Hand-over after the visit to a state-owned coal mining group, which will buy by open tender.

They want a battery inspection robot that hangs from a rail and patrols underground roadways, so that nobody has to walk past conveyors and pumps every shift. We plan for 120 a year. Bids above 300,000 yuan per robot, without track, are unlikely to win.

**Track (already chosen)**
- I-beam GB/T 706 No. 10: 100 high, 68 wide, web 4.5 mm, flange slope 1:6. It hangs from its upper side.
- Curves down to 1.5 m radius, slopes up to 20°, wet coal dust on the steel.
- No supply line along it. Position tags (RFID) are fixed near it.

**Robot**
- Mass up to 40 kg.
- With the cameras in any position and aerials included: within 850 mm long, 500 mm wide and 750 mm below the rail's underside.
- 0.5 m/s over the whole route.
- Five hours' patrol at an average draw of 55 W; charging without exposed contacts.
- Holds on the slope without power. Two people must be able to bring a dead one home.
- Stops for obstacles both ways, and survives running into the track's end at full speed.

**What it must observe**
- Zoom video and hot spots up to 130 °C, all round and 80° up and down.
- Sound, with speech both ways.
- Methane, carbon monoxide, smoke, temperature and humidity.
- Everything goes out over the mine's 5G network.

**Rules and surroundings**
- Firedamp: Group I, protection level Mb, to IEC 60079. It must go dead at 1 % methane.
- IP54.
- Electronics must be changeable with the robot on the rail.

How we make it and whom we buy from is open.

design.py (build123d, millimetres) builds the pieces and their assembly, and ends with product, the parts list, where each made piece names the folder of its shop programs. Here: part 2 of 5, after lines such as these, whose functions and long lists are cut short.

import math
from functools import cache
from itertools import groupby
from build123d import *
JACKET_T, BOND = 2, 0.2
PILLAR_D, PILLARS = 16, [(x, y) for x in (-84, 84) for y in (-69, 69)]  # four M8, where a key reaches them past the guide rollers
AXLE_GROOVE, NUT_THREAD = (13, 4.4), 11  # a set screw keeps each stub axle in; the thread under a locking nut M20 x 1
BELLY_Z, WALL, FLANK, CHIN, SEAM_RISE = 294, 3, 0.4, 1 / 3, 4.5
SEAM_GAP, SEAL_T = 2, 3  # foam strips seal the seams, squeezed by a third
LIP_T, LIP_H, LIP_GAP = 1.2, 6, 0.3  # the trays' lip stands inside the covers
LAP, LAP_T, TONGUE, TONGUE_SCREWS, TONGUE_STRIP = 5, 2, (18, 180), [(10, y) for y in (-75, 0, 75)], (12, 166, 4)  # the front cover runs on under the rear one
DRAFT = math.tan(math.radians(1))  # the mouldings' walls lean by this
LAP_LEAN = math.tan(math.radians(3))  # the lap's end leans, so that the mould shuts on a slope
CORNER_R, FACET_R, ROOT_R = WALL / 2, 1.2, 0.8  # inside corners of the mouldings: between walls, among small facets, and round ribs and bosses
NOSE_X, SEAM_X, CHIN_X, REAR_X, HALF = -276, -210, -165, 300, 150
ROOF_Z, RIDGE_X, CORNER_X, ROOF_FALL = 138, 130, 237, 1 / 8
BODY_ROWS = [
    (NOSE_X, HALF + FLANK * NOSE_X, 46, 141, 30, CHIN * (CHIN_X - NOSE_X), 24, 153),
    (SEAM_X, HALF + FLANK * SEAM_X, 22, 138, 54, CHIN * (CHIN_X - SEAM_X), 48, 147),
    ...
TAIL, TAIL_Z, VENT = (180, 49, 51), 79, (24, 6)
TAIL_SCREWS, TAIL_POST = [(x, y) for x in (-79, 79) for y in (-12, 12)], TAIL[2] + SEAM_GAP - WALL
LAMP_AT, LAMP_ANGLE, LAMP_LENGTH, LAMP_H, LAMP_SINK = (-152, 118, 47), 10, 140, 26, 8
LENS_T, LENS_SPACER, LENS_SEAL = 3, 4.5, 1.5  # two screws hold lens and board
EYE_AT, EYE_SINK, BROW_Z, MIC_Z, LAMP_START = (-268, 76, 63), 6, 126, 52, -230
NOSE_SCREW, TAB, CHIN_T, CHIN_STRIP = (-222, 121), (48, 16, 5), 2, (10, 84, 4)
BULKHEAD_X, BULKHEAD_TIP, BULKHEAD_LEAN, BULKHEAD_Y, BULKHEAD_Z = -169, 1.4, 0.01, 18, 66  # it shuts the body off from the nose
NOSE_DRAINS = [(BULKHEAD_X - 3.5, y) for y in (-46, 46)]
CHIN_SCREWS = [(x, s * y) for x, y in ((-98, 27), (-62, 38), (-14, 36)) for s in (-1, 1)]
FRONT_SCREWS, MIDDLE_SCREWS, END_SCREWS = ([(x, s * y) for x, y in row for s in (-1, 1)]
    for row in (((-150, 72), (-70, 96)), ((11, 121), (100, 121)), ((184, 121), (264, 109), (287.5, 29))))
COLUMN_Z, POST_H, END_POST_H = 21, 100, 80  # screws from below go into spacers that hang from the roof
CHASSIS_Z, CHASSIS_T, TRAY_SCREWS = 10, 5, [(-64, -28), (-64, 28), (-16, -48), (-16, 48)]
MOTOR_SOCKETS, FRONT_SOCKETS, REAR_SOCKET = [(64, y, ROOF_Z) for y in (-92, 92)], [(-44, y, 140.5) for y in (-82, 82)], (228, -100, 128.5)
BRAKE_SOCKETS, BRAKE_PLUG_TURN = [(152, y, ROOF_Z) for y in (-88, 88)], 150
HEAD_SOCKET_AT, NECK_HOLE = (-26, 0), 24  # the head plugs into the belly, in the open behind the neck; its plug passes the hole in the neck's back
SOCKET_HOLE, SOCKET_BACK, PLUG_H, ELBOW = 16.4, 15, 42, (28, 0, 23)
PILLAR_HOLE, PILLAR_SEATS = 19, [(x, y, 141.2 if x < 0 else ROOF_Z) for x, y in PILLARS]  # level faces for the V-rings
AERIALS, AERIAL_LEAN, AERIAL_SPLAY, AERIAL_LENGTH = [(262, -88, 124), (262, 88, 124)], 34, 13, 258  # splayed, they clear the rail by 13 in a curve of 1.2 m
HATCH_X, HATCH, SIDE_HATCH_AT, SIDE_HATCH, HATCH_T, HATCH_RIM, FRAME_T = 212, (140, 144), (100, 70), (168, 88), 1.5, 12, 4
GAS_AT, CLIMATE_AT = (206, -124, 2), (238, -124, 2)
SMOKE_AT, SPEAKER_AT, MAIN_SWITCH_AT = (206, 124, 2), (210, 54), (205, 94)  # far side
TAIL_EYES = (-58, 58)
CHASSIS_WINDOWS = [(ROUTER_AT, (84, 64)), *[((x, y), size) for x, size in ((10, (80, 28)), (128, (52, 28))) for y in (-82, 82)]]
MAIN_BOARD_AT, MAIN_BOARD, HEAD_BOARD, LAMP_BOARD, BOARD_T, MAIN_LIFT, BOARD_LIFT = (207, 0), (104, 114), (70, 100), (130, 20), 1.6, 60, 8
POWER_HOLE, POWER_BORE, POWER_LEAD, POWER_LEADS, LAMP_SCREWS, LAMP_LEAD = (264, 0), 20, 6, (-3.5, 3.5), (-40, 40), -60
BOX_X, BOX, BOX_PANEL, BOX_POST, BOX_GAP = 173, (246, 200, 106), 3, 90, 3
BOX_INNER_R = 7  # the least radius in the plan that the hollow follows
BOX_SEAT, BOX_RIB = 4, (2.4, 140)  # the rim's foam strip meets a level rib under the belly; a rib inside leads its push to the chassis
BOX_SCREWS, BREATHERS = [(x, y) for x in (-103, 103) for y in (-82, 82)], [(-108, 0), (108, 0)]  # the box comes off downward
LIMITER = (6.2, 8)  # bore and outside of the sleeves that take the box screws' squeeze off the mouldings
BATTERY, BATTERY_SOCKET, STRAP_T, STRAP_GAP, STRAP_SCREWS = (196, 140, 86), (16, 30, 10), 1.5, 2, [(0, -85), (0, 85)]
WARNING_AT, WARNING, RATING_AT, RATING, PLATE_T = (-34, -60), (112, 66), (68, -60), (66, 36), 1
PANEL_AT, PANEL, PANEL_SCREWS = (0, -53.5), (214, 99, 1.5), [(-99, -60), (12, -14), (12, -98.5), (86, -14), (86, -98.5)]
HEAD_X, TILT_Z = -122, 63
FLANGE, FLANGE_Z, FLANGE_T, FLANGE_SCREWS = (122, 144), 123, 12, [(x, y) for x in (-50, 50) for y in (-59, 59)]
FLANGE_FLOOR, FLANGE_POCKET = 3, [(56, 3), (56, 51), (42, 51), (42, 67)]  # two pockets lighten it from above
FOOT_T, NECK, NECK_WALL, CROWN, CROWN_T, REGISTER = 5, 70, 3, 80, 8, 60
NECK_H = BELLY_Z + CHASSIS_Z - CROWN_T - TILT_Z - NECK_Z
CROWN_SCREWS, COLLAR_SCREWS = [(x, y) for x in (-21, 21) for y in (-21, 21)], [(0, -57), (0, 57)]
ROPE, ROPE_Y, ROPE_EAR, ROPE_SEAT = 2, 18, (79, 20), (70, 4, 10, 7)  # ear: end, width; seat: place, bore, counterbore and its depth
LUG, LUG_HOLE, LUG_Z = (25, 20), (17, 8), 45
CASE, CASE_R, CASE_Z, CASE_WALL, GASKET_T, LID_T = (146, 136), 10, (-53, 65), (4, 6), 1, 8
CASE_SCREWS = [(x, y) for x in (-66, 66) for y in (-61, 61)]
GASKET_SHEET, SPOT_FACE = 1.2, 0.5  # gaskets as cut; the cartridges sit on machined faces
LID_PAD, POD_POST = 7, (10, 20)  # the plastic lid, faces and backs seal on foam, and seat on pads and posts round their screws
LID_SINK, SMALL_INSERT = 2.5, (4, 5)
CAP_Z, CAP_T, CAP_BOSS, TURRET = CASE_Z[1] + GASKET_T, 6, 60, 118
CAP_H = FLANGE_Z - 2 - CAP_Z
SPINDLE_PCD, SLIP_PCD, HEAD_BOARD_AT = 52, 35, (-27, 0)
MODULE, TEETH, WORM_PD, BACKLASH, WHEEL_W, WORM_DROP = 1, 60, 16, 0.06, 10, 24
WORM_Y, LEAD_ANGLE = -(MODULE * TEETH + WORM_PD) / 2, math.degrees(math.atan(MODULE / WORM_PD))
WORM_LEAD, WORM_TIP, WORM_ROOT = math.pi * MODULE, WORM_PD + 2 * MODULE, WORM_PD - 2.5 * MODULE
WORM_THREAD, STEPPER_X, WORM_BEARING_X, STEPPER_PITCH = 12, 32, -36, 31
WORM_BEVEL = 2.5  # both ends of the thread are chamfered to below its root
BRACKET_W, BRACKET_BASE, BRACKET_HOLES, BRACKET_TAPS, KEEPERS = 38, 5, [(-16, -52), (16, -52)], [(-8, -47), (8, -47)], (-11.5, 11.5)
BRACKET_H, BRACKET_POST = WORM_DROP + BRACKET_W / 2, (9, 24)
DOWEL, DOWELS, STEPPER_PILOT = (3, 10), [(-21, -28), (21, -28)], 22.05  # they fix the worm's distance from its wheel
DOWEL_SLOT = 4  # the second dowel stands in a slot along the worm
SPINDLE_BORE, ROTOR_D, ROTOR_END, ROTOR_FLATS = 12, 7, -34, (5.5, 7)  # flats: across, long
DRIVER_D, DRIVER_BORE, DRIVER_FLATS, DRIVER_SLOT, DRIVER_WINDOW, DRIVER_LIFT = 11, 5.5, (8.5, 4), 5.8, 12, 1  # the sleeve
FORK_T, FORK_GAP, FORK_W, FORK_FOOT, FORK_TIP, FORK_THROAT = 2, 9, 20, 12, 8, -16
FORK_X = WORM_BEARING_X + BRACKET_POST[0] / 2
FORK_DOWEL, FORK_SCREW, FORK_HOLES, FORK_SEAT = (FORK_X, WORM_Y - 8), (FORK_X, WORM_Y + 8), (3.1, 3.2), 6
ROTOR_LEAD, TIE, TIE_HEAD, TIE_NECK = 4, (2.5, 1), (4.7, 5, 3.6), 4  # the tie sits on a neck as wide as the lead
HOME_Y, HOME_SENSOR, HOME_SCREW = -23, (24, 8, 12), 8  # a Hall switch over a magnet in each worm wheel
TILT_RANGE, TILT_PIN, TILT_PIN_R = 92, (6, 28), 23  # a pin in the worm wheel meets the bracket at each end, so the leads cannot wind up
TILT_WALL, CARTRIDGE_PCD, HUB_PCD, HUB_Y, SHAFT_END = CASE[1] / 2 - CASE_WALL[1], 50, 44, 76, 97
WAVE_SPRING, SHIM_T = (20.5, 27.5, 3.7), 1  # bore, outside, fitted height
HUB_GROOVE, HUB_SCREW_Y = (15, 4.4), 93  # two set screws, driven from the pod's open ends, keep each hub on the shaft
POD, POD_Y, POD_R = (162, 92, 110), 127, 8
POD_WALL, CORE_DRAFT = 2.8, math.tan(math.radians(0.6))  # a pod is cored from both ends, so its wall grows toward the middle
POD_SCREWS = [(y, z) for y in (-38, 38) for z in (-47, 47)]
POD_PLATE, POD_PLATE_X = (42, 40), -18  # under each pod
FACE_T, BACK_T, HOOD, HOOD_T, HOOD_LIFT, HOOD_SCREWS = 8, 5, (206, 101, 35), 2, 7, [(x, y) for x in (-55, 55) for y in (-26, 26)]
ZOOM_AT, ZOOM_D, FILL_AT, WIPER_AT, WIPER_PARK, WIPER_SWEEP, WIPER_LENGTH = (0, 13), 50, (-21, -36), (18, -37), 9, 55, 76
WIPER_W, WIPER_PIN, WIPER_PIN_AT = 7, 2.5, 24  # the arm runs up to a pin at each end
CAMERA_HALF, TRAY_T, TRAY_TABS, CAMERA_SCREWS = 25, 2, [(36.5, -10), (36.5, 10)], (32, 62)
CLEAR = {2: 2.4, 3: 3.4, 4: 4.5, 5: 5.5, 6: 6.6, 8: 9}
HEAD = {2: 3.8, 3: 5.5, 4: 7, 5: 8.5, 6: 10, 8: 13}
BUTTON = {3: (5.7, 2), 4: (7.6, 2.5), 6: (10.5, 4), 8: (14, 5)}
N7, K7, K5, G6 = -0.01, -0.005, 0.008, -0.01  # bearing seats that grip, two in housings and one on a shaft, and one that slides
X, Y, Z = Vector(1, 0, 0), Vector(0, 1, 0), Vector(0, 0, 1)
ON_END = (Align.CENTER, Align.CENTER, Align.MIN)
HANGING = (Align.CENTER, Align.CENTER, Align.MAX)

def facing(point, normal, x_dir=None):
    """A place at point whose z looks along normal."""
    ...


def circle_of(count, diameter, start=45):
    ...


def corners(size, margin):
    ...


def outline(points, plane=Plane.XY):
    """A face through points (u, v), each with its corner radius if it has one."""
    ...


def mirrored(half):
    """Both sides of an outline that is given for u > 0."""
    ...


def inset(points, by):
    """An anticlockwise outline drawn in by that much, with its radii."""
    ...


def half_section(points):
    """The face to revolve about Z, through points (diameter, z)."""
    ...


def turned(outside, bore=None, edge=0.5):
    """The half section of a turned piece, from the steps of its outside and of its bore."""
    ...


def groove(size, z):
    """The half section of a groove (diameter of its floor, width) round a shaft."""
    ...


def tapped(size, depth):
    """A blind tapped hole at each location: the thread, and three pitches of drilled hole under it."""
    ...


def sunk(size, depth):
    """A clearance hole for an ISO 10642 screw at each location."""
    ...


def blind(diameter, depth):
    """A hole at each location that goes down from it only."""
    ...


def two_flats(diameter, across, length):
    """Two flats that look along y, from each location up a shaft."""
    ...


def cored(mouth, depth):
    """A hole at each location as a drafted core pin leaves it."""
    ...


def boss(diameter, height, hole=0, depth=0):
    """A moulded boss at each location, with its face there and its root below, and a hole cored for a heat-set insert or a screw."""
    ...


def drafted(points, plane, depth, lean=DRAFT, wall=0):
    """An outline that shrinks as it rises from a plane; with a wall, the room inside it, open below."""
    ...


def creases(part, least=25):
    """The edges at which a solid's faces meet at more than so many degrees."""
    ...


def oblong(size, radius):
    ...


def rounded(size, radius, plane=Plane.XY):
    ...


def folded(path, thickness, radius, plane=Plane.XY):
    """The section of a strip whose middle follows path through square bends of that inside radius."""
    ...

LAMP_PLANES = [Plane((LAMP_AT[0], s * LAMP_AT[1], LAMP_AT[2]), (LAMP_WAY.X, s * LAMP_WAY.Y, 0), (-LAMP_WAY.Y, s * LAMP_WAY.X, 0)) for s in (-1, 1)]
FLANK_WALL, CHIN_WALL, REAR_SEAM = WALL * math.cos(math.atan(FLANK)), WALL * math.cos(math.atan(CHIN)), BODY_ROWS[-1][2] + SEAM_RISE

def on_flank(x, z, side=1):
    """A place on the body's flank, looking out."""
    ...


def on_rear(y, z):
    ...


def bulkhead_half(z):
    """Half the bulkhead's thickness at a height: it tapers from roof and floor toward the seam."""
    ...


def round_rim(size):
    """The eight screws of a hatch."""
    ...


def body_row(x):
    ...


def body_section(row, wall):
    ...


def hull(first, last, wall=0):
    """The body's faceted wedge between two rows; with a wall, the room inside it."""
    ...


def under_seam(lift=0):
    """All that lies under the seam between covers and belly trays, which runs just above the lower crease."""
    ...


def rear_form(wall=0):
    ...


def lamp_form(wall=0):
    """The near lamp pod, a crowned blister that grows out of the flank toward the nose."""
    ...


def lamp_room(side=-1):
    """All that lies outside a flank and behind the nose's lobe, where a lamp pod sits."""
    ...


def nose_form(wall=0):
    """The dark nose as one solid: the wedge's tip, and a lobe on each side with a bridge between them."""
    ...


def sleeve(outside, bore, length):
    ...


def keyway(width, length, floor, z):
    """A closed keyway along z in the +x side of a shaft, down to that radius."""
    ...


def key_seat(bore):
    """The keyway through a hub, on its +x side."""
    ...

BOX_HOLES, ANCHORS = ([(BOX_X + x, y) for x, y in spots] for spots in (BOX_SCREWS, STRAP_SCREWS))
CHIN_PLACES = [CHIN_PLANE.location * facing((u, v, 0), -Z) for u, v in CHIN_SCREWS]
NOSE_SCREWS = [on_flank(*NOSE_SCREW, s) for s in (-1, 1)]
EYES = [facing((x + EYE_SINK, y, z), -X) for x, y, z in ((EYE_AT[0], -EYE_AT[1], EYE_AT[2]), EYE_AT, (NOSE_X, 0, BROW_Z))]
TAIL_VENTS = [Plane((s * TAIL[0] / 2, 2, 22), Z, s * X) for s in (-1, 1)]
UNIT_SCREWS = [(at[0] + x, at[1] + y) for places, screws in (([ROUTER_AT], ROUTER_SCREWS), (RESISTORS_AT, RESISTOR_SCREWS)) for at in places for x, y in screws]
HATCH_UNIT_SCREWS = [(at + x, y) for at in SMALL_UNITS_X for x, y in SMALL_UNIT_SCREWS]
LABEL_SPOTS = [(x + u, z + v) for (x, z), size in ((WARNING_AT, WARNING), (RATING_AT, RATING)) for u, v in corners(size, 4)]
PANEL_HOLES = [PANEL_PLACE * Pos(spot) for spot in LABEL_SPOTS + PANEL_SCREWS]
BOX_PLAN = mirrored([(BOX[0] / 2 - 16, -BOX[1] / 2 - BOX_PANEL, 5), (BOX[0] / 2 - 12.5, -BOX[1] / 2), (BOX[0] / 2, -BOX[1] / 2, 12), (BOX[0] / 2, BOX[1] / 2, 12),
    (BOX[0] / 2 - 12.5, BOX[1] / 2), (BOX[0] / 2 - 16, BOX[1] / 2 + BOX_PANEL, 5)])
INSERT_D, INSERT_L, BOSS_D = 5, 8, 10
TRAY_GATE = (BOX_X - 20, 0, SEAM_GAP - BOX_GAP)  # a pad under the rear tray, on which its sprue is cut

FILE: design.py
HATCH_PLACE, SIDE_HATCH_PLACE = facing((HATCH_X, 0, body_row(HATCH_X)[-1]), Vector(ROOF_FALL, 0, 1).normalized()), on_flank(*SIDE_HATCH_AT)
HATCH_WALL = WALL * Plane(HATCH_PLACE).z_dir.Z
HATCH_SCREWS = [place * Pos(spot) for place, size in ((HATCH_PLACE, HATCH), (SIDE_HATCH_PLACE, SIDE_HATCH)) for spot in round_rim(size)]
LAP_FOOT = LAP + LAP_LEAN * ROOF_Z
TONGUE_PLAN = [(-LAP, -TONGUE[1] / 2), (TONGUE[0], -TONGUE[1] / 2, 4), (TONGUE[0], TONGUE[1] / 2, 4), (-LAP, TONGUE[1] / 2)]
TONGUE_PLACES = [Pos(x, y, ROOF_Z) for x, y in TONGUE_SCREWS]
BULKHEAD_SOCKETS = [facing((BULKHEAD_X - bulkhead_half(BULKHEAD_Z), s * BULKHEAD_Y, BULKHEAD_Z), Vector(-1, 0, -BULKHEAD_LEAN).normalized()) for s in (-1, 1)]
FRONT_BOSSES, MIDDLE_BOSSES, END_BOSSES = ([facing((x, y, COLUMN_Z + post), -Z) for x, y in screws]
    for screws, post in ((FRONT_SCREWS, POST_H), (MIDDLE_SCREWS, POST_H), (END_SCREWS, END_POST_H)))
REAR_BOSSES = MIDDLE_BOSSES + END_BOSSES
FRONT_SEATS, REAR_SEATS, PROBE_SEATS = [*FRONT_SOCKETS, *PILLAR_SEATS[:2]], [REAR_SOCKET, *BRAKE_SOCKETS, *AERIALS], [GAS_AT, CLIMATE_AT, SMOKE_AT]


def shell(form, seats, screws, upper):
    """A cover or a tray cut from the body's skin, with level seats, and bosses for the screws that join the two."""
    with BuildPart() as bosses:
        with Locations(*[place if upper else Pos(place.position.X, place.position.Y, COLUMN_Z) for place in screws]):
            boss(BOSS_D if upper else BOSS_D + 1, 30)
            if upper:
                cored(INSERT_D - 0.1, 30)
        add(form(WALL / 2), mode=Mode.INTERSECT)
    with BuildPart() as part:
        add(form(0))
        if seats:
            with Locations(*seats):
                boss(28, 14)
        add(form(WALL), mode=Mode.SUBTRACT)
        add(under_seam(SEAM_GAP * upper), mode=Mode.SUBTRACT if upper else Mode.INTERSECT)
        add(bosses.part)
        if seats:
            with Locations(*[seat * Pos(0, 0, -WALL) for seat in seats]):
                Cone(12, 11.5, 16, align=HANGING, mode=Mode.SUBTRACT)
        if upper:
            with Locations(*[(x, y, 160) for x, y in PILLARS]):
                blind(PILLAR_HOLE, 40)
        else:
            with Locations(*[facing((place.position.X, place.position.Y, 0), -Z) for place in screws]):
                cored(8.4, 9)
                cored(5.3, COLUMN_Z)
    return part.part


def lip(form, start, end):  # along a tray's rim between two stations
    def plan(z):
        back = lambda seam: WALL + LIP_GAP + LIP_T + DRAFT * (seam - z)
        half = [(x, width - DRAFT * (low + SEAM_RISE) - back(low + SEAM_RISE)) for x, width, low, *_ in (BODY_ROWS[1], BODY_ROWS[3], *BODY_ROWS[5:])]
        (x0, y0), (x1, y1), rear = *half[-2:], REAR_X - back(REAR_SEAM)
        half[-1] = (rear, y0 + (y1 - y0) * (rear - x0) / (x1 - x0))
        return outline([*half, *[(x, -y) for x, y in half[::-1]]], Plane.XY.offset(z))
    with BuildPart() as root:
        add(form(WALL / 2))
        add(under_seam(), mode=Mode.INTERSECT)
    with BuildPart() as part:
        add(form(WALL + LIP_GAP))
        add(under_seam(LIP_H), mode=Mode.INTERSECT)
        add(root.part)
        loft([plan(-1), plan(REAR_SEAM + 2 * LIP_H)], ruled=True, mode=Mode.SUBTRACT)
        with Locations(((start + end) / 2, 0, 0)):
            Box(end - start, 400, 400, mode=Mode.INTERSECT)
    return part.part


def front_form(wall=0):
    return hull(1, 3, wall)


def bulkhead(upper):
    heights = (0, BODY_ROWS[2][2] + SEAM_RISE, 160)
    with BuildPart() as rib:
        extrude(outline(mirrored([(bulkhead_half(z), z) for z in heights]), Plane((BULKHEAD_X, 0, 0), X, -Y)), HALF, both=True)
        add(front_form(WALL / 2), mode=Mode.INTERSECT)
        add(under_seam(SEAM_GAP * upper), mode=Mode.SUBTRACT if upper else Mode.INTERSECT)
    return rib.part


def front_shell(seats, upper):
    """The front cover or tray, with its share of the bulkhead, and a gap for the seal where it meets the rear one."""
    with BuildPart() as part:
        add([shell(front_form, seats, FRONT_BOSSES, upper), bulkhead(upper)])
        if upper:
            roots = creases(part.part).filter_by_position(Axis.X, BULKHEAD_X - WALL, BULKHEAD_X + WALL)
            fillet(roots.filter_by(lambda edge: edge.center().Z > BULKHEAD_Z), FACET_R)
        Box(2 * SEAM_GAP, 400, 400, mode=Mode.SUBTRACT)
    return part.part


def lap_form(wall):
    """The body's section at the joint of the covers, drawn in by a wall, along the lap."""
    with BuildPart() as form:
        extrude(body_section(BODY_ROWS[3], wall), LAP_FOOT, both=True)
        extrude(outline([(-LAP, 0), (LAP_FOOT, 0), (LAP, ROOF_Z), (-LAP, ROOF_Z)], Plane.XZ), HALF, both=True, mode=Mode.INTERSECT)
    return form.part


def front_cover_moulding():
    with BuildPart() as lap:
        add(front_form(WALL / 2))
        with Locations((-(LAP + SEAM_GAP) / 2, 0, 0)):
            Box(LAP - SEAM_GAP, 400, 400, mode=Mode.INTERSECT)
        add(lap_form(WALL + LIP_GAP))
        add([lap_form(WALL + LIP_GAP + LAP_T), under_seam(SEAM_GAP)], mode=Mode.SUBTRACT)
        extrude(outline(TONGUE_PLAN, Plane.XY.offset(ROOF_Z - WALL)), LIP_GAP + LAP_T, dir=-Z)
    with BuildPart() as cover:
        add([front_shell([Pos(at) for at in FRONT_SEATS], True), lap.part])
    return cover.part


def make_front_cover():
    with BuildPart() as cover:
        add(front_cover_moulding())
        with Locations(*FRONT_SOCKETS, *BULKHEAD_SOCKETS):
            Hole(SOCKET_HOLE / 2, WALL)
        with Locations(*FRONT_BOSSES):
            blind(INSERT_D, INSERT_L + 2)
        with Locations(*TONGUE_PLACES):
            blind(CLEAR[4], 2 * WALL)
    return cover.part


def opening(size, plane=Plane.XY):
    """What a hatch of that size covers."""
    return rounded([side - 2 * HATCH_RIM for side in size], 8, plane)


def rear_corners(part, low, high):
    """The edges round the inside of a cover's or tray's rear wall, between two heights."""
    wall = part.faces().sort_by_distance((REAR_X - 1.5 * WALL, 0, (low + high) / 2))[0]
    return wall.edges().filter_by_position(Axis.Z, low, high)


def rear_cover_moulding():
    with BuildPart() as cover:
        add(shell(rear_form, [Pos(at) for at in REAR_SEATS], REAR_BOSSES, True))
        fillet(rear_corners(cover.part, 2 * REAR_SEAM, ROOF_Z), FACET_R)
        for places, diameter in (([*MOTOR_SOCKETS, *BRAKE_SOCKETS, REAR_SOCKET], SOCKET_HOLE), (AERIALS, 12.4), (TONGUE_PLACES, CLEAR[4])):
            with Locations(*places):
                blind(diameter, WALL)
        extrude(opening(HATCH, Plane(HATCH_PLACE.position)), 15, both=True, mode=Mode.SUBTRACT)
        extrude(opening(SIDE_HATCH, Plane(SIDE_HATCH_PLACE)), WALL + 1, dir=Y, both=True, mode=Mode.SUBTRACT)
    return cover.part


def make_rear_cover():
    with BuildPart() as cover:
        add(rear_cover_moulding())
        with Locations(*REAR_BOSSES):
            blind(INSERT_D, INSERT_L + 2)
        with Locations(on_flank(*SPEAKER_AT)):
            with Locations((0, 0), *circle_of(6, 16), *circle_of(12, 32)):
                blind(3.5, WALL + 1)
        screws = HATCH_SCREWS + [on_rear(0, TAIL_Z) * Pos(spot) for spot in TAIL_SCREWS]
        for places, diameter in ((screws, CLEAR[4]), ([on_flank(*MAIN_SWITCH_AT)], 16.4), ([on_rear(y, TAIL_Z) for y in (0, *TAIL_EYES)], 24)):
            with Locations(*places):
                blind(diameter, WALL + 1)
    return cover.part


def hatch(size, screws=()):
    with BuildPart() as lid:
        extrude(rounded(size, 6), HATCH_T)
        with Locations(*round_rim(size), *screws):
            Hole(CLEAR[4] / 2)
    return lid.part


def hatch_rim(size):
    with BuildSketch() as frame:
        add(rounded(size, 6))
        add(opening(size), mode=Mode.SUBTRACT)
    return frame.sketch


def hatch_frame(size):
    """It is bonded behind the wall round a hatch, and gives the screws a thread in metal."""
    with BuildPart() as frame:
        extrude(hatch_rim(size), FRAME_T, dir=-Z)
        with Locations(*round_rim(size)):
            Hole(2)
    return frame.part


def make_hatch():
    return hatch(HATCH)


def make_hatch_gasket():
    return gasket(hatch_rim(HATCH), round_rim(HATCH))


def make_hatch_frame():
    return hatch_frame(HATCH)


def make_side_hatch():
    return hatch(SIDE_HATCH, HATCH_UNIT_SCREWS)


def make_side_hatch_gasket():
    return gasket(hatch_rim(SIDE_HATCH), round_rim(SIDE_HATCH))


def make_side_hatch_frame():
    return hatch_frame(SIDE_HATCH)


def tapped_strip(size, thread, spots):
    """A strip that is bonded behind a moulding's wall, to give screws a thread in metal."""
    with BuildPart() as strip:
        extrude(rounded(size, 3), size[2], dir=-Z)
        with Locations(*spots):
            Hole(thread / 2)
    return strip.part


def make_tongue_strip():
    return tapped_strip(TONGUE_STRIP, 4, [(0, y) for _, y in TONGUE_SCREWS])


def make_chin_strip():
    return tapped_strip(CHIN_STRIP, 3, [(0, y) for _, y in CHIN_SCREWS[4:]])


def make_nose_tab():
    return tapped_strip(TAB, 4, [(8 - TAB[0] / 2, 0)])


def tail_form(wall=0):
    return drafted(oblong(TAIL, 6), Plane.XY, TAIL[2], wall=wall)


def make_tail():
    with BuildPart() as tail:
        add(tail_form())
        fillet(tail.faces().sort_by(Axis.Z)[-1].edges(), 3)
        add(tail_form(WALL), mode=Mode.SUBTRACT)
        fillet(tail.edges(Select.LAST).group_by(Axis.Z)[-1], CORNER_R)
        with Locations((0, 0, TAIL[2])):
            blind(16.4, WALL)
            with Locations(*[(x, 0) for x in TAIL_EYES]):
                blind(18.4, WALL)
            with Locations(*TAIL_SCREWS):
                blind(CLEAR[4], WALL)
        for plane in TAIL_VENTS:  # the body breathes here, through filters that are changed from outside
            extrude(stadium(*VENT, plane), -WALL - 1, mode=Mode.SUBTRACT)
    return tail.part


def make_tail_seal():
    with BuildPart() as strip:
        extrude(rounded(TAIL, 6), SEAL_T, dir=-Z)
        extrude(outline(inset(oblong(TAIL, 6), WALL)), SEAL_T, dir=-Z, mode=Mode.SUBTRACT)
    return strip.part


def front_tray_moulding():
    with BuildPart() as tray:
        add([front_shell([], False), lip(front_form, BULKHEAD_X + LAP, -LAP - 2)])
        with Locations(*[(x, y, CHASSIS_Z) for x, y in TRAY_SCREWS]):
            boss(BOSS_D, CHASSIS_Z - 1, INSERT_D, INSERT_L + 0.2)
        extrude(rounded((CROWN + 1, CROWN + 1), 6, Plane((HEAD_X, 0, 0))), CHASSIS_Z, both=True, mode=Mode.SUBTRACT)
        with Locations(*[facing((x, y, 0), -Z) for x, y in NOSE_DRAINS]):
            cored(3, CHASSIS_Z)
        with Locations((*HEAD_SOCKET_AT, WALL)):
            blind(SOCKET_HOLE, WALL)
    return tray.part


def make_front_tray():
    with BuildPart() as tray:
        add(front_tray_moulding())
        with Locations(*CHIN_PLACES[4:]):
            blind(CLEAR[3], WALL + 1)
    return tray.part


def box_seat():
    """A rib under the belly that follows the battery box's rim, with a level face for its seal."""
    face, margin = Plane((BOX_X, 0, SEAM_GAP - BOX_GAP)), (BOX_SEAT - WALL) / 2
    with BuildPart() as rib:
        add(drafted(inset(BOX_PLAN, -margin), face, CHASSIS_Z, -DRAFT))
        add([drafted(inset(BOX_PLAN, WALL + margin), face, CHASSIS_Z), rear_form(WALL / 2)], mode=Mode.SUBTRACT)
    return rib.part


def make_rear_tray():
    probes = [facing(at, -Z) for at in PROBE_SEATS]
    with BuildPart() as tray:
        add([shell(rear_form, probes, REAR_BOSSES, False), lip(rear_form, LAP_FOOT + 1, REAR_X)])
        fillet(rear_corners(tray.part, 0, REAR_SEAM), FACET_R)
        add(box_seat())
        add(drafted(oblong(BOX_RIB, 0), Plane((BOX_X - BOX[0] / 2 + 2 * WALL, 0, WALL)), CHASSIS_Z - WALL))
        with Locations(facing(TRAY_GATE, -Z)):
            boss(BOSS_D, WALL)
        with Locations(*[(x, y, CHASSIS_Z) for x, y in BOX_HOLES + ANCHORS]):
            boss(13, CHASSIS_Z - 1, LIMITER[1] + 0.2, CHASSIS_Z)
        with Locations((*POWER_HOLE, WALL)):
            blind(POWER_BORE, WALL)
        with Locations(*probes):
            blind(12.4, WALL)
    return tray.part


def make_seam_seal():
    with BuildPart() as crossing:
        with Locations((BULKHEAD_X, 0, 0)):
            Box(WALL, 400, 400)
        add(front_form(WALL / 2), mode=Mode.INTERSECT)
    with BuildPart() as strip:
        add([front_form(), rear_form()])
        add([front_form(WALL), rear_form(WALL)], mode=Mode.SUBTRACT)
        add(crossing.part)
        add(under_seam(), mode=Mode.SUBTRACT)
        add(under_seam(SEAL_T), mode=Mode.INTERSECT)
    return strip.part


def joint_seal(upper):  # between the front and the rear cover or tray
    with BuildPart() as strip:
        extrude(body_section(BODY_ROWS[3], 0), SEAL_T, dir=-X)
        extrude(body_section(BODY_ROWS[3], WALL), SEAL_T, dir=-X, mode=Mode.SUBTRACT)
        add(under_seam(SEAL_T * upper), mode=Mode.SUBTRACT if upper else Mode.INTERSECT)
    return strip.part


def make_neck_seal():  # a foam strip 6 square on the tray's floor, which the neck's crown squeezes
    with BuildPart() as strip:
        extrude(rounded((CROWN + 8.4, CROWN + 8.4), 10.2), 6)
        extrude(rounded((CROWN - 3.6, CROWN - 3.6), 4.2), 6, mode=Mode.SUBTRACT)
    return strip.part


def make_box_seal():  # on the battery box's rim
    with BuildPart() as strip:
        extrude(outline(BOX_PLAN), SEAL_T)
        extrude(outline(inset(BOX_PLAN, WALL)), SEAL_T, mode=Mode.SUBTRACT)
    return strip.part


def stadium(length, height, plane):
    with BuildSketch(plane) as shape:
        SlotOverall(length, height)
    return shape.sketch


def nose_moulding():
    with BuildPart() as nose:
        add(nose_form())
        add([nose_form(WALL), lamp_room(-1), lamp_room(1)], mode=Mode.SUBTRACT)
        with Locations(*EYES):
            with Locations((0, 0, EYE_SINK - 2)):
                Cone(15, 17.5, EYE_SINK - 2 + WALL, align=HANGING)
            fillet(nose.edges(Select.NEW).filter_by_position(Axis.Z, BROW_Z - 20, ROOF_Z), FACET_R)
            Cone(13, 15.5, EYE_SINK, align=ON_END, mode=Mode.SUBTRACT)
    return nose.part

def make_nose():
    with BuildPart() as nose:
        add(nose_moulding())
        for places, diameter in ((EYES, 18.4), ([facing((NOSE_X, 0, MIC_Z), -X)], 5), (CHIN_PLACES[:4], CLEAR[3]), (NOSE_SCREWS, CLEAR[4])):
            with Locations(*places):
                blind(diameter, WALL + 1)
    return nose.part


def lamp_seat():
    """The room that is left to the near lamp pod by the body and the nose."""
    with BuildPart() as seat:
        add(lamp_room())
        split(bisect_by=Plane(on_flank(-1, 0, -1)), keep=Keep.TOP)
    return seat.part


@cache
def make_left_lamp_pod():
    plane = LAMP_PLANES[0]
    with BuildPart() as pod:
        add(lamp_form())
        add(lamp_form(WALL), mode=Mode.SUBTRACT)
        extrude(stadium(LAMP_LENGTH + 4, LAMP_H + 4, plane.offset(-1)), 1 - LAMP_SINK - WALL, taper=4)
        extrude(stadium(LAMP_LENGTH + 0.4, LAMP_H + 0.4, plane), -LENS_T, mode=Mode.SUBTRACT)
        extrude(stadium(LAMP_BOARD[0] + 4, LAMP_BOARD[1] + 2.5, plane), -LAMP_SINK, taper=2, mode=Mode.SUBTRACT)
        with Locations(plane.offset(-LAMP_SINK)):
            with Locations(*[(x, 0) for x in LAMP_SCREWS]):
                Cone(2.4, 2.6, 8.5, align=HANGING)
                cored(1.8, 7.2)
            with Locations((LAMP_LEAD, 0)):
                blind(9, WALL)
        add(lamp_seat(), mode=Mode.INTERSECT)
    return pod.part


def make_right_lamp_pod():  # far side
    with BuildPart() as pod:
        add(make_left_lamp_pod())
        mirror(about=Plane.XZ, mode=Mode.REPLACE)
    return pod.part


def make_chin_plate():
    half = [(-108, 32, 6), (-48, 51, 12), (-4, 45, 6)]
    with BuildPart() as plate:
        extrude(outline([*half, *[(u, -v, r) for u, v, r in half[::-1]]]), CHIN_T, dir=-Z)
        with Locations(*CHIN_SCREWS):
            Hole(CLEAR[3] / 2)
    return plate.part


def make_lamp_lens():
    with BuildPart() as lens:
        extrude(stadium(LAMP_LENGTH, LAMP_H, Plane.XY), LENS_T)
        with Locations(*[(x, 0) for x in LAMP_SCREWS]):
            Hole(1.3)
    return lens.part


def make_lens_seal():
    with BuildPart() as strip:
        extrude(stadium(LAMP_LENGTH, LAMP_H, Plane.XY), LENS_SEAL)
        extrude(stadium(LAMP_LENGTH - 2 * LENS_SEAL, LAMP_H - 2 * LENS_SEAL, Plane.XY), LENS_SEAL, mode=Mode.SUBTRACT)
    return strip.part


def make_lamp_board():
    with BuildPart() as board:
        extrude(stadium(*LAMP_BOARD, Plane.XY), BOARD_T)
        with Locations(*[(x, 0) for x in LAMP_SCREWS]):
            Hole(1.35)
    return board.part


def plain_board(size):
    with BuildPart() as board:
        extrude(outline(mirrored([(size[0] / 2, -size[1] / 2, 3), (size[0] / 2, size[1] / 2, 3)])), BOARD_T)
        with Locations(*corners(size, 5)):
            Hole(1.6)
    return board.part


def make_main_board():
    return plain_board(MAIN_BOARD)


def make_head_board():
    return plain_board(HEAD_BOARD)


def make_chassis():
    half = [(-158, 42, 8), (-122, 52, 20), (-94, 81, 10), (-58, 83, 10), (-40, 108, 8), (236, 108, 20), (286, 96, 6), (286, 60, 6), (280, 48, 6)]
    with BuildPart() as chassis:
        extrude(outline([*half, *[(x, -y, r) for x, y, r in half[::-1]]]), CHASSIS_T)
        for at, size in CHASSIS_WINDOWS:
            extrude(rounded(size, 10, Plane(at)), CHASSIS_T, mode=Mode.SUBTRACT)
        with Locations(*PILLARS):
            Hole(CLEAR[8] / 2)
        with Locations(*BOX_HOLES, *[(HEAD_X + x, y) for x, y in CROWN_SCREWS]):
            Hole(CLEAR[6] / 2)
        with Locations(*TRAY_SCREWS):
            Hole(CLEAR[4] / 2)
        with Locations(POWER_HOLE, HEAD_SOCKET_AT):
            Hole(POWER_BORE / 2)
        with Locations(*ANCHORS):
            Hole(3)
        with Locations(*UNIT_SCREWS):
            Hole(2)
        with Locations(*[(MAIN_BOARD_AT[0] + x, y) for x, y in corners(MAIN_BOARD, 5)]):
            Hole(1.5)
    return chassis.part


def box_form(wall=0):
    plan = [(*p[:2], max(p[2], BOX_INNER_R)) if wall and len(p) > 2 else p for p in BOX_PLAN]
    return drafted(plan, Plane((0, 0, -BOX_GAP), X, -Z), BOX[2] - BOX_GAP, wall=wall)


def box_moulding():
    floor = WALL - BOX[2]
    with BuildPart() as box:
        add(box_form())
        fillet(creases(box.part).filter_by_position(Axis.Z, floor, -BOX_GAP - WALL), FACET_R)
        fillet(box.faces().sort_by(Axis.Z)[0].edges(), 2.5)
        add(box_form(WALL), mode=Mode.SUBTRACT)
        with Locations(*[(x, y, -BOX_POST) for x, y in BOX_SCREWS]):
            boss(18, -floor - BOX_POST, LIMITER[1] + 0.2, WALL)
        with Locations(*[facing((x, y, -BOX[2]), -Z) for x, y in BOX_SCREWS]):
            cored(13, -floor - BOX_POST)
        with Locations(*[(x, y, floor + 10) for x, y in STRAP_SCREWS]):
            boss(BOSS_D, 10, INSERT_D, 10)
        for side in (-1, 1):  # ribs that keep the battery in place
            add(drafted(oblong((2.4, 100), 0), Plane((side * (BATTERY[0] / 2 + 1.2 + ROOT_R), 0, floor)), 8))
        bottom = box.faces().filter_by_position(Axis.Z, floor - 0.1, floor + 0.1).sort_by(SortBy.AREA)[-1]
        fillet([edge for wire in bottom.inner_wires() for edge in wire.edges()], ROOT_R)
        fillet(bottom.outer_wire().edges(), CORNER_R)
        with Locations(*[(x, y, floor) for x, y in BREATHERS]):
            blind(4, WALL)
    return box.part


def make_battery_box():
    with BuildPart() as box:
        add(box_moulding())
        with Locations(*PANEL_HOLES):
            blind(CLEAR[3], WALL + 1)
    return box.part


def make_box_panel():
    with BuildPart() as panel:
        extrude(rounded(PANEL, 4, Plane(PANEL_AT)), PANEL[2])
        with Locations(*LABEL_SPOTS, *PANEL_SCREWS):
            Hole(CLEAR[3] / 2)
    return panel.part


def make_battery_strap():
    side, low, top = BATTERY[1] / 2 + STRAP_T / 2 + 0.2, 10 + STRAP_T / 2, BATTERY[2] + STRAP_GAP + STRAP_T / 2
    with BuildPart() as strap:
        extrude(folded([(-94, low), (-side, low), (-side, top), (side, top), (side, low), (94, low)], STRAP_T, STRAP_T, Plane.YZ), 10, both=True)
        with Locations(*STRAP_SCREWS):
            Hole(CLEAR[4] / 2)
    return strap.part


def label(size):
    with BuildPart() as plate:
        extrude(rounded(size, 3), PLATE_T)
        with Locations(*corners(size, 4)):
            Hole(CLEAR[3] / 2)
    return plate.part


def make_warning_plate():
    return label(WARNING)


def make_rating_plate():
    return label(RATING)


# ---------------------------------------------------------------- neck

NECK_LEAD = facing((NECK / 2, 0, NECK_H - CHASSIS_Z + CROWN_T - ELBOW[2]), X)  # level with the head's plug


def make_neck_foot():
    with BuildPart() as foot:
        extrude(rounded(FLANGE, 14), FOOT_T)
        Hole(REGISTER / 2 + 0.15)
        with Locations(*FLANGE_SCREWS):
            Hole(CLEAR[6] / 2)
        with Locations(*[facing((x, y, 0), -Z) for x, y in COLLAR_SCREWS]):
            sunk(4, FOOT_T)
    return foot.part


def make_neck_tube():
    with BuildPart() as tube:
        extrude(rounded((NECK, NECK), 2 * NECK_WALL), NECK_H)
        extrude(rounded((NECK - 2 * NECK_WALL, NECK - 2 * NECK_WALL), NECK_WALL), NECK_H, mode=Mode.SUBTRACT)
        with Locations(NECK_LEAD):
            blind(NECK_HOLE, NECK_WALL)
    return tube.part


def make_neck_lug():  # from the crown's plate
    with BuildPart() as lug:
        extrude(outline([(0, -LUG[1] / 2), (LUG[0], -LUG[1] / 2, 8), (LUG[0], LUG[1] / 2, 8), (0, LUG[1] / 2)]), CROWN_T)
        with Locations((LUG_HOLE[0], 0)):
            Hole(LUG_HOLE[1] / 2)
    return lug.part


def make_neck_crown():
    with BuildPart() as crown:
        extrude(rounded((CROWN, CROWN), 6), CROWN_T)
        Hole(20)
        with Locations(*CROWN_SCREWS):
            Hole(3)
    return crown.part


COLLAR, COLLAR_H = [(-41, -55, 5), (-32, -64, 5), (43, -64, 6), (43, 64, 6), (-32, 64, 5), (-41, 55, 5)], 88
COLLAR_BOSS = 10
COLLAR_OPEN = NECK / 2 + 4  # half the open back at its foot; its edges lean as the lap's end does


def collar_form(wall=0):
    return drafted(inset(COLLAR, wall), Plane.XY, COLLAR_H, -DRAFT)


def collar_cuts():
    """What is taken off the neck cover from above: its sloping top, a dip in front, and its open back."""
    with BuildPart() as cuts:
        extrude(outline([(90, 72), (50, 72), (30, 78, 20), (-36, 86, 4), (-50, 82), (-90, 82), (-90, 130), (90, 130)], Plane.XZ), 110, both=True)
        extrude(outline(mirrored([(32, 58, 16), (54, 90)]), Plane.YZ), 90, dir=-X)
        extrude(outline(mirrored([(COLLAR_OPEN, 0), (COLLAR_OPEN + LAP_LEAN * COLLAR_H, COLLAR_H)]), Plane.YZ), 90, dir=X)
    return cuts.part


def collar_arch():
    with BuildPart() as arch:
        extrude(outline(mirrored([(38, -1), (30, 22, 4)]), Plane.YZ.offset(-30)), 20, dir=-X)
    return arch.part


def neck_cover_moulding():
    with BuildPart() as cover:
        add(collar_form())
        add([collar_form(WALL), collar_cuts(), collar_arch()], mode=Mode.SUBTRACT)
        with Locations(*[(x, y, COLLAR_BOSS) for x, y in COLLAR_SCREWS]):
            boss(BOSS_D, COLLAR_BOSS)
            cored(INSERT_D - 0.1, COLLAR_BOSS - WALL)
    return cover.part


def make_neck_cover():
    with BuildPart() as cover:
        add(neck_cover_moulding())
        with Locations(*[(x, y, COLLAR_BOSS) for x, y in COLLAR_SCREWS]):
            blind(INSERT_D, COLLAR_BOSS)
    return cover.part

# ---------------------------------------------------------------- pan-tilt head

WHEEL_L = WORM_DROP + WHEEL_W / 2
PAN_LOW, PAN_HIGH = CAP_Z + 2, CAP_Z + CAP_H - 17  # undersides of the two 6906 bearings
SPINDLE_TOP = FLANGE_Z + FLANGE_T + FOOT_T
FORK_Z = CAP_Z - BRACKET_H - FORK_T
DRIVER_Z = FORK_Z + FORK_T - DRIVER_FLATS[1]
DRIVER_L = SPINDLE_TOP + ROTOR_END + ROTOR_FLATS[1] - DRIVER_LIFT - DRIVER_Z
HUB_L, WHEEL_KEY_Z, HUB_KEY = SHAFT_END - HUB_Y, -14, HUB_Y + 5.5
TILT_PIN_TURN = math.degrees(math.acos((WORM_Y + (BRACKET_W + TILT_PIN[0]) / 2) / TILT_PIN_R)) - TILT_RANGE
TILT_PINS = [circle_of(1, 2 * TILT_PIN_R, 90 + s * TILT_PIN_TURN)[0] for s in (-1, 1)]
SPINDLE_KEYWAY, TILT_KEYWAYS = (4, 16, 7.5, CAP_Z + WHEEL_KEY_Z), [(4, 16, 7.5, TILT_WALL + WHEEL_KEY_Z), (4, 8, 6, HUB_KEY), (4, 8, 6, -HUB_KEY)]
WIPER_STOPS = [Pos(WIPER_AT) * Rot(0, 0, angle - WIPER_PARK) * Pos(s * (WIPER_W + WIPER_PIN) / 2, WIPER_PIN_AT) for s, angle in ((1, 0), (-1, WIPER_SWEEP))]
LEAD_WINDOW = (10, 36, 0, -14)  # the camera leads go into the tilt shaft here
BIGHT_Z = -15  # below this they hang in a bight, which gives the slack for the whole tilt
HEAD_BOARD_SCREWS = [(HEAD_BOARD_AT[0] + x, y) for x, y in corners(HEAD_BOARD, 5)]
POD_ENDS = [facing((s * (POD[0] / 2 + SEAM_GAP), y, z), s * X) for s in (-1, 1) for y, z in POD_SCREWS]
POD_HUB_HOLES, POD_HOOD_HOLES = [facing((x, POD[1] / 2, z), Y) for x, z in circle_of(4, HUB_PCD)], [Pos(x, y, POD[2] / 2) for x, y in HOOD_SCREWS]
SPRING_SEAT = TILT_WALL - WHEEL_L - WAVE_SPRING[2]


def make_pan_flange():  # four M6 to the neck; the spindle's Ø60 flange is the register
    with BuildSketch() as pockets:
        add(outline(mirrored(FLANGE_POCKET)))
        Circle(REGISTER / 2 + 3, mode=Mode.SUBTRACT)
        fillet(pockets.vertices(), 6.5)
        mirror(about=Plane.XZ)
    with BuildPart() as flange:
        (x, y), (end, width) = (side / 2 for side in FLANGE), ROPE_EAR
        ear = [(x, ROPE_Y - width / 2, 6), (end, ROPE_Y - width / 2, 8), (end, ROPE_Y + width / 2, 8), (x, ROPE_Y + width / 2, 6)]
        extrude(outline([(-x, -y, 14), (x, -y, 14), *ear, (x, y, 14), (-x, y, 14)]), FLANGE_T)
        chamfer(flange.faces().sort_by(Axis.Z)[0].edges(), 2)
        extrude(Pos(0, 0, FLANGE_FLOOR) * pockets.sketch, FLANGE_T, dir=Z, mode=Mode.SUBTRACT)
        with Locations(facing((ROPE_SEAT[0], ROPE_Y, 0), -Z)):
            CounterBoreHole(ROPE_SEAT[1] / 2, ROPE_SEAT[2] / 2, ROPE_SEAT[3], FLANGE_T)
        Hole(22)
        with Locations(*FLANGE_SCREWS):
            Hole(3)
        with Locations(*circle_of(4, SPINDLE_PCD)):
            Hole(2)
    return flange.part


def make_pan_spindle():  # M20 x 1 for a locking nut
    nut = CAP_Z - WHEEL_L
    outside = [(20, nut - NUT_THREAD, nut), (18.4, nut, nut + 2.5), (19.98, nut + 2.5, PAN_LOW + 0.5), (30 + G6, PAN_LOW + 0.5, PAN_HIGH + 9),
        (35, PAN_HIGH + 9, FLANGE_Z), (43.97, FLANGE_Z, FLANGE_Z + FLANGE_T), (REGISTER, FLANGE_Z + FLANGE_T, SPINDLE_TOP)]
    with BuildPart() as spindle:
        revolve(turned(outside, [(SPINDLE_BORE, nut - NUT_THREAD, SPINDLE_TOP - 28), (22.4, SPINDLE_TOP - 28, SPINDLE_TOP)]), Axis.Z)
        extrude(keyway(*SPINDLE_KEYWAY), 4, mode=Mode.SUBTRACT)
        with Locations((0, 0, SPINDLE_TOP)):
            with Locations(*circle_of(4, SPINDLE_PCD)):
                blind(CLEAR[4], FOOT_T)
            with Locations(*circle_of(3, SLIP_PCD, 0)):
                tapped(3, 7)
    return spindle.part


def make_pan_washer():
    return ring(20.3, 35, PAN_LOW - CAP_Z)


def make_pan_spacer():  # the nut's force goes through it, past the balls
    return sleeve(35, 30.2, PAN_HIGH - PAN_LOW - 9)


def rotor_sleeve_blank():
    with BuildPart() as blank:
        revolve(turned([(DRIVER_D, 0, DRIVER_L)], [(DRIVER_BORE, 0, DRIVER_L)], 0.8), Axis.Z)
    return blank.part


def make_rotor_sleeve():  # the upper slot takes the rotor, the lead leaves by the lower one, and the flats' shoulders stand on the fork
    with BuildPart() as driver:
        add(rotor_sleeve_blank())
        with Locations((0, 0, DRIVER_L)):
            Box(2 * DRIVER_D, DRIVER_SLOT, ROTOR_FLATS[1], align=HANGING, mode=Mode.SUBTRACT)
        Box(2 * DRIVER_D, DRIVER_SLOT, DRIVER_WINDOW, align=ON_END, mode=Mode.SUBTRACT)
        two_flats(DRIVER_D, *DRIVER_FLATS)
    return driver.part


def make_rotor_fork():
    back, front, end = FORK_X - FORK_FOOT / 2, FORK_X + FORK_FOOT / 2, FORK_DOWEL[1] - FORK_FOOT / 2
    tine = [(FORK_THROAT, FORK_GAP / 2, 4), (FORK_TIP, FORK_GAP / 2, 2), (FORK_TIP, FORK_W / 2, 2)]
    anchor = [(back, ROTOR_LEAD / 2, 0.5), (back - TIE_NECK, ROTOR_LEAD / 2, 0.5), (back - TIE_NECK, ROTOR_LEAD, 1), (back - 2 * TIE_NECK, ROTOR_LEAD, 1)]
    foot = [(back, end, 4), (front, end, 4), (front, -FORK_W / 2, 6)]
    other = lambda side: [(x, -y, r) for x, y, r in side[::-1]]
    with BuildPart() as fork:
        extrude(outline([*tine, (back, FORK_W / 2, 4), *anchor, *other(anchor), *foot, *other(tine)]), FORK_T)
        for spot, diameter in zip((FORK_DOWEL, FORK_SCREW), FORK_HOLES):
            with Locations(spot):
                Hole(diameter / 2)
    return fork.part


def case_plan(margin=0):
    return rounded([side + 2 * margin for side in CASE], CASE_R + margin)


def make_head_cap():
    with BuildPart() as cap:
        extrude(case_plan(), CAP_T)
        Cylinder(CAP_BOSS / 2, CAP_H, align=ON_END)
        Hole(21)
        for place, depth in ((facing((0, 0, 0), -Z), PAN_LOW + 9 - CAP_Z), (Pos(0, 0, CAP_H), CAP_Z + CAP_H - PAN_HIGH)):
            with Locations(place):
                blind(47 + K7, depth)
                Cone(23, 24, 1, align=HANGING, mode=Mode.SUBTRACT)
        with Locations(*CASE_SCREWS):
            Hole(CLEAR[4] / 2)
        with Locations(*BRACKET_HOLES):
            Hole(2)
        with Locations(*DOWELS):
            Hole(DOWEL[0] / 2)
    return cap.part


def make_turret():  # the cap's jacket
    with BuildPart() as turret:
        extrude(case_plan(BOND + JACKET_T), CAP_T + JACKET_T)
        extrude(rounded((TURRET, TURRET), 12), CAP_H)
        extrude(case_plan(BOND), CAP_T, mode=Mode.SUBTRACT)
        extrude(outline(inset(oblong((TURRET, TURRET), 12), WALL)), CAP_H - WALL, mode=Mode.SUBTRACT)
        Hole(CAP_BOSS / 2 + BOND)
        with Locations(*CASE_SCREWS):
            Hole(HEAD[4] / 2 + 0.5)
    return turret.part


def case_section(corner=6):
    """The case's walls, with a boss round each corner screw."""
    with BuildSketch() as room:
        Rectangle(CASE[0] - 2 * CASE_WALL[0], CASE[1] - 2 * CASE_WALL[1])
        with Locations(*CASE_SCREWS):
            Circle(corner, mode=Mode.SUBTRACT)
        for x, y in CASE_SCREWS:
            with Locations((x + math.copysign(corner, x), y), (x, y + math.copysign(corner, y))):
                Rectangle(2 * corner, 2 * corner, mode=Mode.SUBTRACT)
    with BuildSketch() as section:
        add(case_plan())
        add(room.sketch, mode=Mode.SUBTRACT)
    return section.sketch


def pod_wall(x):
    return POD_WALL + CORE_DRAFT * (POD[0] / 2 - abs(x))


def pod_plan(wall=0, plane=Plane.XY):
    return outline(inset(oblong(POD[1:], POD_R), wall), plane)


def behind_pod_wall(places):
    return [place * facing((0, 0, -pod_wall(place.position.X)), -Z) for place in places]


def make_head_case():
    with BuildPart() as case:
        extrude(Pos(0, 0, CASE_Z[0]) * case_section(), CASE_Z[1] - CASE_Z[0])
        with Locations(facing((0, 0, 0), Y)):
            Hole(21, CASE[1])
            with Locations(*circle_of(4, CARTRIDGE_PCD)):
                Hole(2, CASE[1])
        with Locations(*[facing((0, s * CASE[1] / 2, 0), s * Y) for s in (-1, 1)]):
            blind(63, SPOT_FACE)
        with Locations(*[facing((-y, CASE[1] / 2, -x), Y) for x, y in BRACKET_TAPS]):
            sunk(4, CASE_WALL[1])
        with Locations(*[facing((-y, CASE[1] / 2, -x), Y) for x, y in DOWELS]):
            blind(DOWEL[0], CASE_WALL[1])
        with Locations(*[facing((x, y, z), way * Z) for x, y in CASE_SCREWS for z, way in zip(CASE_Z, (-1, 1))]):
            tapped(4, 11)
    return case.part


def make_case_jacket():  # a sheet that is wrapped round the case, and meets itself at the back
    x, y = (side / 2 + BOND + JACKET_T / 2 for side in CASE)
    with BuildPart() as jacket:
        section = folded([(x, 0.5), (x, y), (-x, y), (-x, -y), (x, -y), (x, -0.5)], JACKET_T, CASE_R + BOND, Plane.XY.offset(CASE_Z[0]))
        extrude(section, CASE_Z[1] - CASE_Z[0], dir=Z)
        with Locations(facing((0, 0, 0), Y)):
            Hole(31.5, CASE[1])
        for spots, diameter in ((BRACKET_TAPS, 10), (DOWELS, DOWEL[0] + 1)):
            with Locations(*[facing((-y, CASE[1] / 2, -x), Y) for x, y in spots]):
                Hole(diameter / 2, WALL)
    return jacket.part


def gasket(section, ports, thickness=GASKET_SHEET, hole=CLEAR[4]):
    with BuildPart() as sheet:
        extrude(section, thickness)
        with Locations(*ports):
            Hole(hole / 2)
    return sheet.part


def make_case_gasket():
    return gasket(case_section(), CASE_SCREWS)


def make_lid_gasket():
    return gasket(case_section(), CASE_SCREWS, SEAL_T, LID_PAD + 0.2)


def make_pod_gasket():
    with BuildPart() as sheet:
        extrude(pod_plan(), SEAL_T)
        extrude(pod_plan(POD_WALL), SEAL_T, mode=Mode.SUBTRACT)
    return sheet.part


def make_head_lid():
    with BuildPart() as lid:
        extrude(case_plan(BOND + JACKET_T), LID_T, dir=-Z)
        chamfer(lid.faces().sort_by(Axis.Z)[0].edges(), 2)
        with Locations(*CASE_SCREWS):
            Cylinder(LID_PAD / 2, SEAM_GAP, align=ON_END)
        with Locations(*[facing((x, y, -LID_T), -Z) for x, y in CASE_SCREWS]):
            CounterBoreHole(CLEAR[4] / 2, BUTTON[4][0] / 2 + 0.4, LID_SINK)
        with Locations(*HEAD_BOARD_SCREWS):
            blind(SMALL_INSERT[0], SMALL_INSERT[1] + 0.5)
    return lid.part


def dowel_slot():
    return stadium(DOWEL_SLOT, DOWEL[0], Plane(DOWELS[1]))


def make_worm_bracket():  # NEMA 17 face: four M3 on a 31 square, Ø22 pilot
    start = (Align.MIN, Align.CENTER, Align.MAX)
    with BuildPart() as bracket:
        with Locations((WORM_BEARING_X, WORM_Y)):
            Box(STEPPER_X - WORM_BEARING_X, BRACKET_W, BRACKET_BASE, align=start)
            Box(*BRACKET_POST, BRACKET_H, align=start)  # narrow, so that a driver passes it to the motor's screws
        with Locations((STEPPER_X - 5, WORM_Y)):
            Box(5, BRACKET_W, BRACKET_H, align=start)
        with Locations(facing((STEPPER_X, WORM_Y, -WORM_DROP), X)):
            blind(STEPPER_PILOT, 5)
            with Locations(*corners((STEPPER_PITCH, STEPPER_PITCH), 0)):
                blind(CLEAR[3], 5)
        with Locations(facing((WORM_BEARING_X, WORM_Y, -WORM_DROP), -X)):
            blind(16, 5)
            blind(13.5, 9)
            with Locations(*[(0, z) for z in KEEPERS]):
                blind(3, 9)
        with Locations(*BRACKET_HOLES):
            blind(CLEAR[4], BRACKET_BASE)
        with Locations(*BRACKET_TAPS):
            blind(4, BRACKET_BASE)
        with Locations(DOWELS[0]):
            blind(DOWEL[0], BRACKET_BASE)
        extrude(dowel_slot(), -BRACKET_BASE, mode=Mode.SUBTRACT)
        with Locations((HOME_SCREW, HOME_Y)):
            blind(3, BRACKET_BASE)
        with Locations(facing((*FORK_DOWEL, -BRACKET_H), -Z)):
            blind(DOWEL[0], FORK_SEAT)
        with Locations(facing((*FORK_SCREW, -BRACKET_H), -Z)):
            tapped(3, FORK_SEAT + 1)
    return bracket.part


def worm_gap(diameter):
    """Half the width of the worm's groove at a diameter."""
    return WORM_LEAD / 4 + BACKLASH / 2 + (diameter - WORM_PD) / 2 * math.tan(math.radians(20))


def worm_blank():
    with BuildPart() as blank:
        revolve(turned([(8 + K5, WORM_BEARING_X - 3, WORM_BEARING_X + 5), (10.5, WORM_BEARING_X + 5, -WORM_THREAD), (WORM_TIP, -WORM_THREAD, WORM_THREAD),
            (12, WORM_THREAD, STEPPER_X - 6)], edge=0.3), Axis.Z)
        revolve(half_section([(7.6, WORM_BEARING_X - 0.9), (9, WORM_BEARING_X - 0.9), (9, WORM_BEARING_X), (7.6, WORM_BEARING_X)]), Axis.Z, mode=Mode.SUBTRACT)  # DIN 471 groove
        for end in (-1, 1):
            bevel = [(WORM_TIP - 2 * WORM_BEVEL, WORM_THREAD), (WORM_TIP + 2, WORM_THREAD - WORM_BEVEL - 1), (WORM_TIP + 2, WORM_THREAD)]
            revolve(half_section([(d, end * z) for d, z in bevel]), Axis.Z, mode=Mode.SUBTRACT)
        with Locations((0, 0, STEPPER_X - 6)):
            blind(5, 17)
        with Locations(facing((-6, 0, STEPPER_X - 12), -X)):
            blind(3, 6)
    return blank.part


def make_worm():  # module 1, one start, right hand
    gap = half_section([(d, s * worm_gap(d)) for d, s in ((WORM_ROOT, -1), (WORM_TIP + 0.4, -1), (WORM_TIP + 0.4, 1), (WORM_ROOT, 1))])
    with BuildPart() as turn:
        sweep(gap, Edge.make_helix(WORM_LEAD, WORM_LEAD, WORM_PD / 2), is_frenet=True)
    with BuildPart() as worm:
        add(worm_blank())
        for k in range(-5, 5):
            add(Pos(0, 0, k * WORM_LEAD) * turn.part, mode=Mode.SUBTRACT)
    return worm.part


def teeth(turn, z):
    """The worm wheel's involute outline at a height, turned by so many degrees."""
    pitch = MODULE * TEETH / 2
    base, involute = pitch * math.cos(math.radians(20)), lambda a: math.tan(a) - a
    half = lambda r: (math.pi / 2 - BACKLASH / MODULE) / TEETH + involute(math.radians(20)) - involute(math.acos(base / r))
    spot = lambda k, r, side: Vector(r * math.cos(a := math.radians(turn) + 2 * math.pi * k / TEETH + side * half(r)), r * math.sin(a), z)
    root, tip, edges = pitch - 1.25 * MODULE, pitch + 1.25 * MODULE, []
    for k in range(TEETH):
        edges += [Edge.make_three_point_arc(*[spot(k, r, -1) for r in (root, pitch, tip)]), Edge.make_line(spot(k, tip, -1), spot(k, tip, 1)),
                  Edge.make_three_point_arc(*[spot(k, r, 1) for r in (tip, pitch, root)]), Edge.make_line(spot(k, root, 1), spot(k + 1, root, -1))]
    return Face(Wire(edges))


def worm_wheel_blank():
    with BuildPart() as blank:
        revolve(turned([(MODULE * (TEETH + 2), -WHEEL_L, WHEEL_W - WHEEL_L), (30, WHEEL_W - WHEEL_L, -1.5), (23.5, -1.5, 0)], [(20.02, -WHEEL_L, 0)], 0.3), Axis.Z)
        add(key_seat(20), mode=Mode.SUBTRACT)
        with Locations((0, HOME_Y, WHEEL_W - WHEEL_L)):
            blind(4.1, 2)
        with Locations(*TILT_PINS):
            Hole(TILT_PIN[0] / 2)
    return blank.part


def make_worm_wheel():  # 60 teeth, right hand, DIN 6885 keyway 4
    twist = math.degrees((WHEEL_W + 2) * math.tan(math.radians(LEAD_ANGLE)) / (MODULE * TEETH))
    with BuildPart() as toothed:
        loft([teeth(-twist, -WHEEL_L - 1), teeth(twist, WHEEL_W - WHEEL_L + 1)], ruled=True)
        Cylinder(20, WHEEL_L, align=HANGING)
    with BuildPart() as wheel:
        add(worm_wheel_blank())
        add(toothed.part, mode=Mode.INTERSECT)
    return wheel.part


def make_tilt_cartridge():  # for a 6804 bearing and a 20 x 28 x 4 seal
    spigot = CASE_WALL[1] - SPOT_FACE
    with BuildPart() as cartridge:
        revolve(turned([(41.97, 0, spigot), (62, spigot, 13)], [(32 + N7, 0, 7), (28, 7, 11.5), (21, 11.5, 13)], 0.4), Axis.Z)
        with Locations(*[(x, y, 13) for x, y in circle_of(4, CARTRIDGE_PCD)]):
            sunk(4, 13 - spigot)
    return cartridge.part


def make_tilt_shaft():  # the bearings slide on
    shoulder = SPRING_SEAT - SHIM_T
    middle = [(20 + G6, -HUB_Y, -TILT_WALL), (24, -TILT_WALL, shoulder), (20 + G6, shoulder, HUB_Y)]
    with BuildPart() as shaft:
        revolve(turned([(16.98, -SHAFT_END, -HUB_Y), *middle, (16.98, HUB_Y, SHAFT_END)], [(10, -SHAFT_END, SHAFT_END)]), Axis.Z)
        for side in (-1, 1):
            revolve(groove(HUB_GROOVE, side * HUB_SCREW_Y), Axis.Z, mode=Mode.SUBTRACT)
        for way in [*TILT_KEYWAYS, LEAD_WINDOW]:
            extrude(keyway(*way), 13, mode=Mode.SUBTRACT)
    return shaft.part


def make_pod_hub():
    with BuildPart() as hub:
        revolve(turned([(56, 0, 5), (29.97, 5, HUB_L)], [(17, 0, HUB_L)], 0.4), Axis.Z)
        add(key_seat(17), mode=Mode.SUBTRACT)
        with Locations(*[facing((x, y, 0), -Z) for x, y in circle_of(4, HUB_PCD)]):
            sunk(4, 5)
        with Locations(facing((0, 0, HUB_SCREW_Y - HUB_Y), Y)):
            Hole(2, 15)
    return hub.part


def pod_core(wall=0):
    with BuildPart() as core:
        loft([pod_plan(pod_wall(x) - wall, Plane.YZ.offset(x)) for x in (-POD[0], 0, POD[0])], ruled=True)
    return core.part


def pod_moulding():
    ledge = POD[0] / 2 + SEAM_GAP - POD_POST[1]
    with BuildPart() as pod:
        extrude(pod_plan(0, Plane.YZ), POD[0] / 2, both=True)
        add(pod_core(), mode=Mode.SUBTRACT)
        with Locations(*[facing((0, y, z), s * X) for s in (-1, 1) for y, z in corners(POD[1:], 4.3)]):  # the posts stand on a bead in each corner
            Cone(1.5 + ledge * CORE_DRAFT, 1.5, ledge, align=ON_END)
    return pod.part


def make_pod():
    with BuildPart() as pod:
        add(pod_moulding())
        with Locations(facing((0, POD[1] / 2, 0), Y)):
            blind(30 + BOND, 2 * POD_WALL)
        with Locations(*POD_HUB_HOLES, *POD_HOOD_HOLES):
            blind(CLEAR[4], 2 * POD_WALL)
    return pod.part


def make_pod_plate():
    with BuildPart() as plate:
        extrude(rounded(POD_PLATE, 3), PLATE_T)
    return plate.part

def make_pod_back():
    with BuildPart() as back:
        extrude(rounded(POD[1:], POD_R), BACK_T)
        with Locations(*POD_SCREWS):
            Hole(CLEAR[4] / 2)
    return back.part


def face_plate(window_at, window, hand):
    """A black front with a window let in flush, and the camera tray's screws behind."""
    with BuildPart() as face:
        extrude(rounded((POD[1] - 2, POD[2] - 2), POD_R - 1), FACE_T)
        with Locations((0, 0, FACE_T)):
            with Locations(window_at):
                CounterBoreHole(window / 2 - 3, window / 2, 3, FACE_T)
            with Locations(*POD_SCREWS):
                sunk(4, FACE_T)
        with Locations(*[facing((hand * x, window_at[1] + y, 0), -Z) for x, y in TRAY_TABS]):
            blind(SMALL_INSERT[0], SMALL_INSERT[1] + 0.5)
    return face.part


def make_zoom_face():
    with BuildPart() as face:
        add(face_plate(ZOOM_AT, ZOOM_D, 1))
        with Locations(FILL_AT):
            Hole(10)
        with Locations(facing((*WIPER_AT, 0), -Z)):
            CounterBoreHole(2.2, 6, 2, FACE_T)
        with Locations(*[(WIPER_AT[0] + x, WIPER_AT[1] + y, FACE_T) for x, y in circle_of(3, 17, 90)]):
            sunk(2, FACE_T)
        with Locations(*WIPER_STOPS):
            Hole(WIPER_PIN / 2)
    return face.part
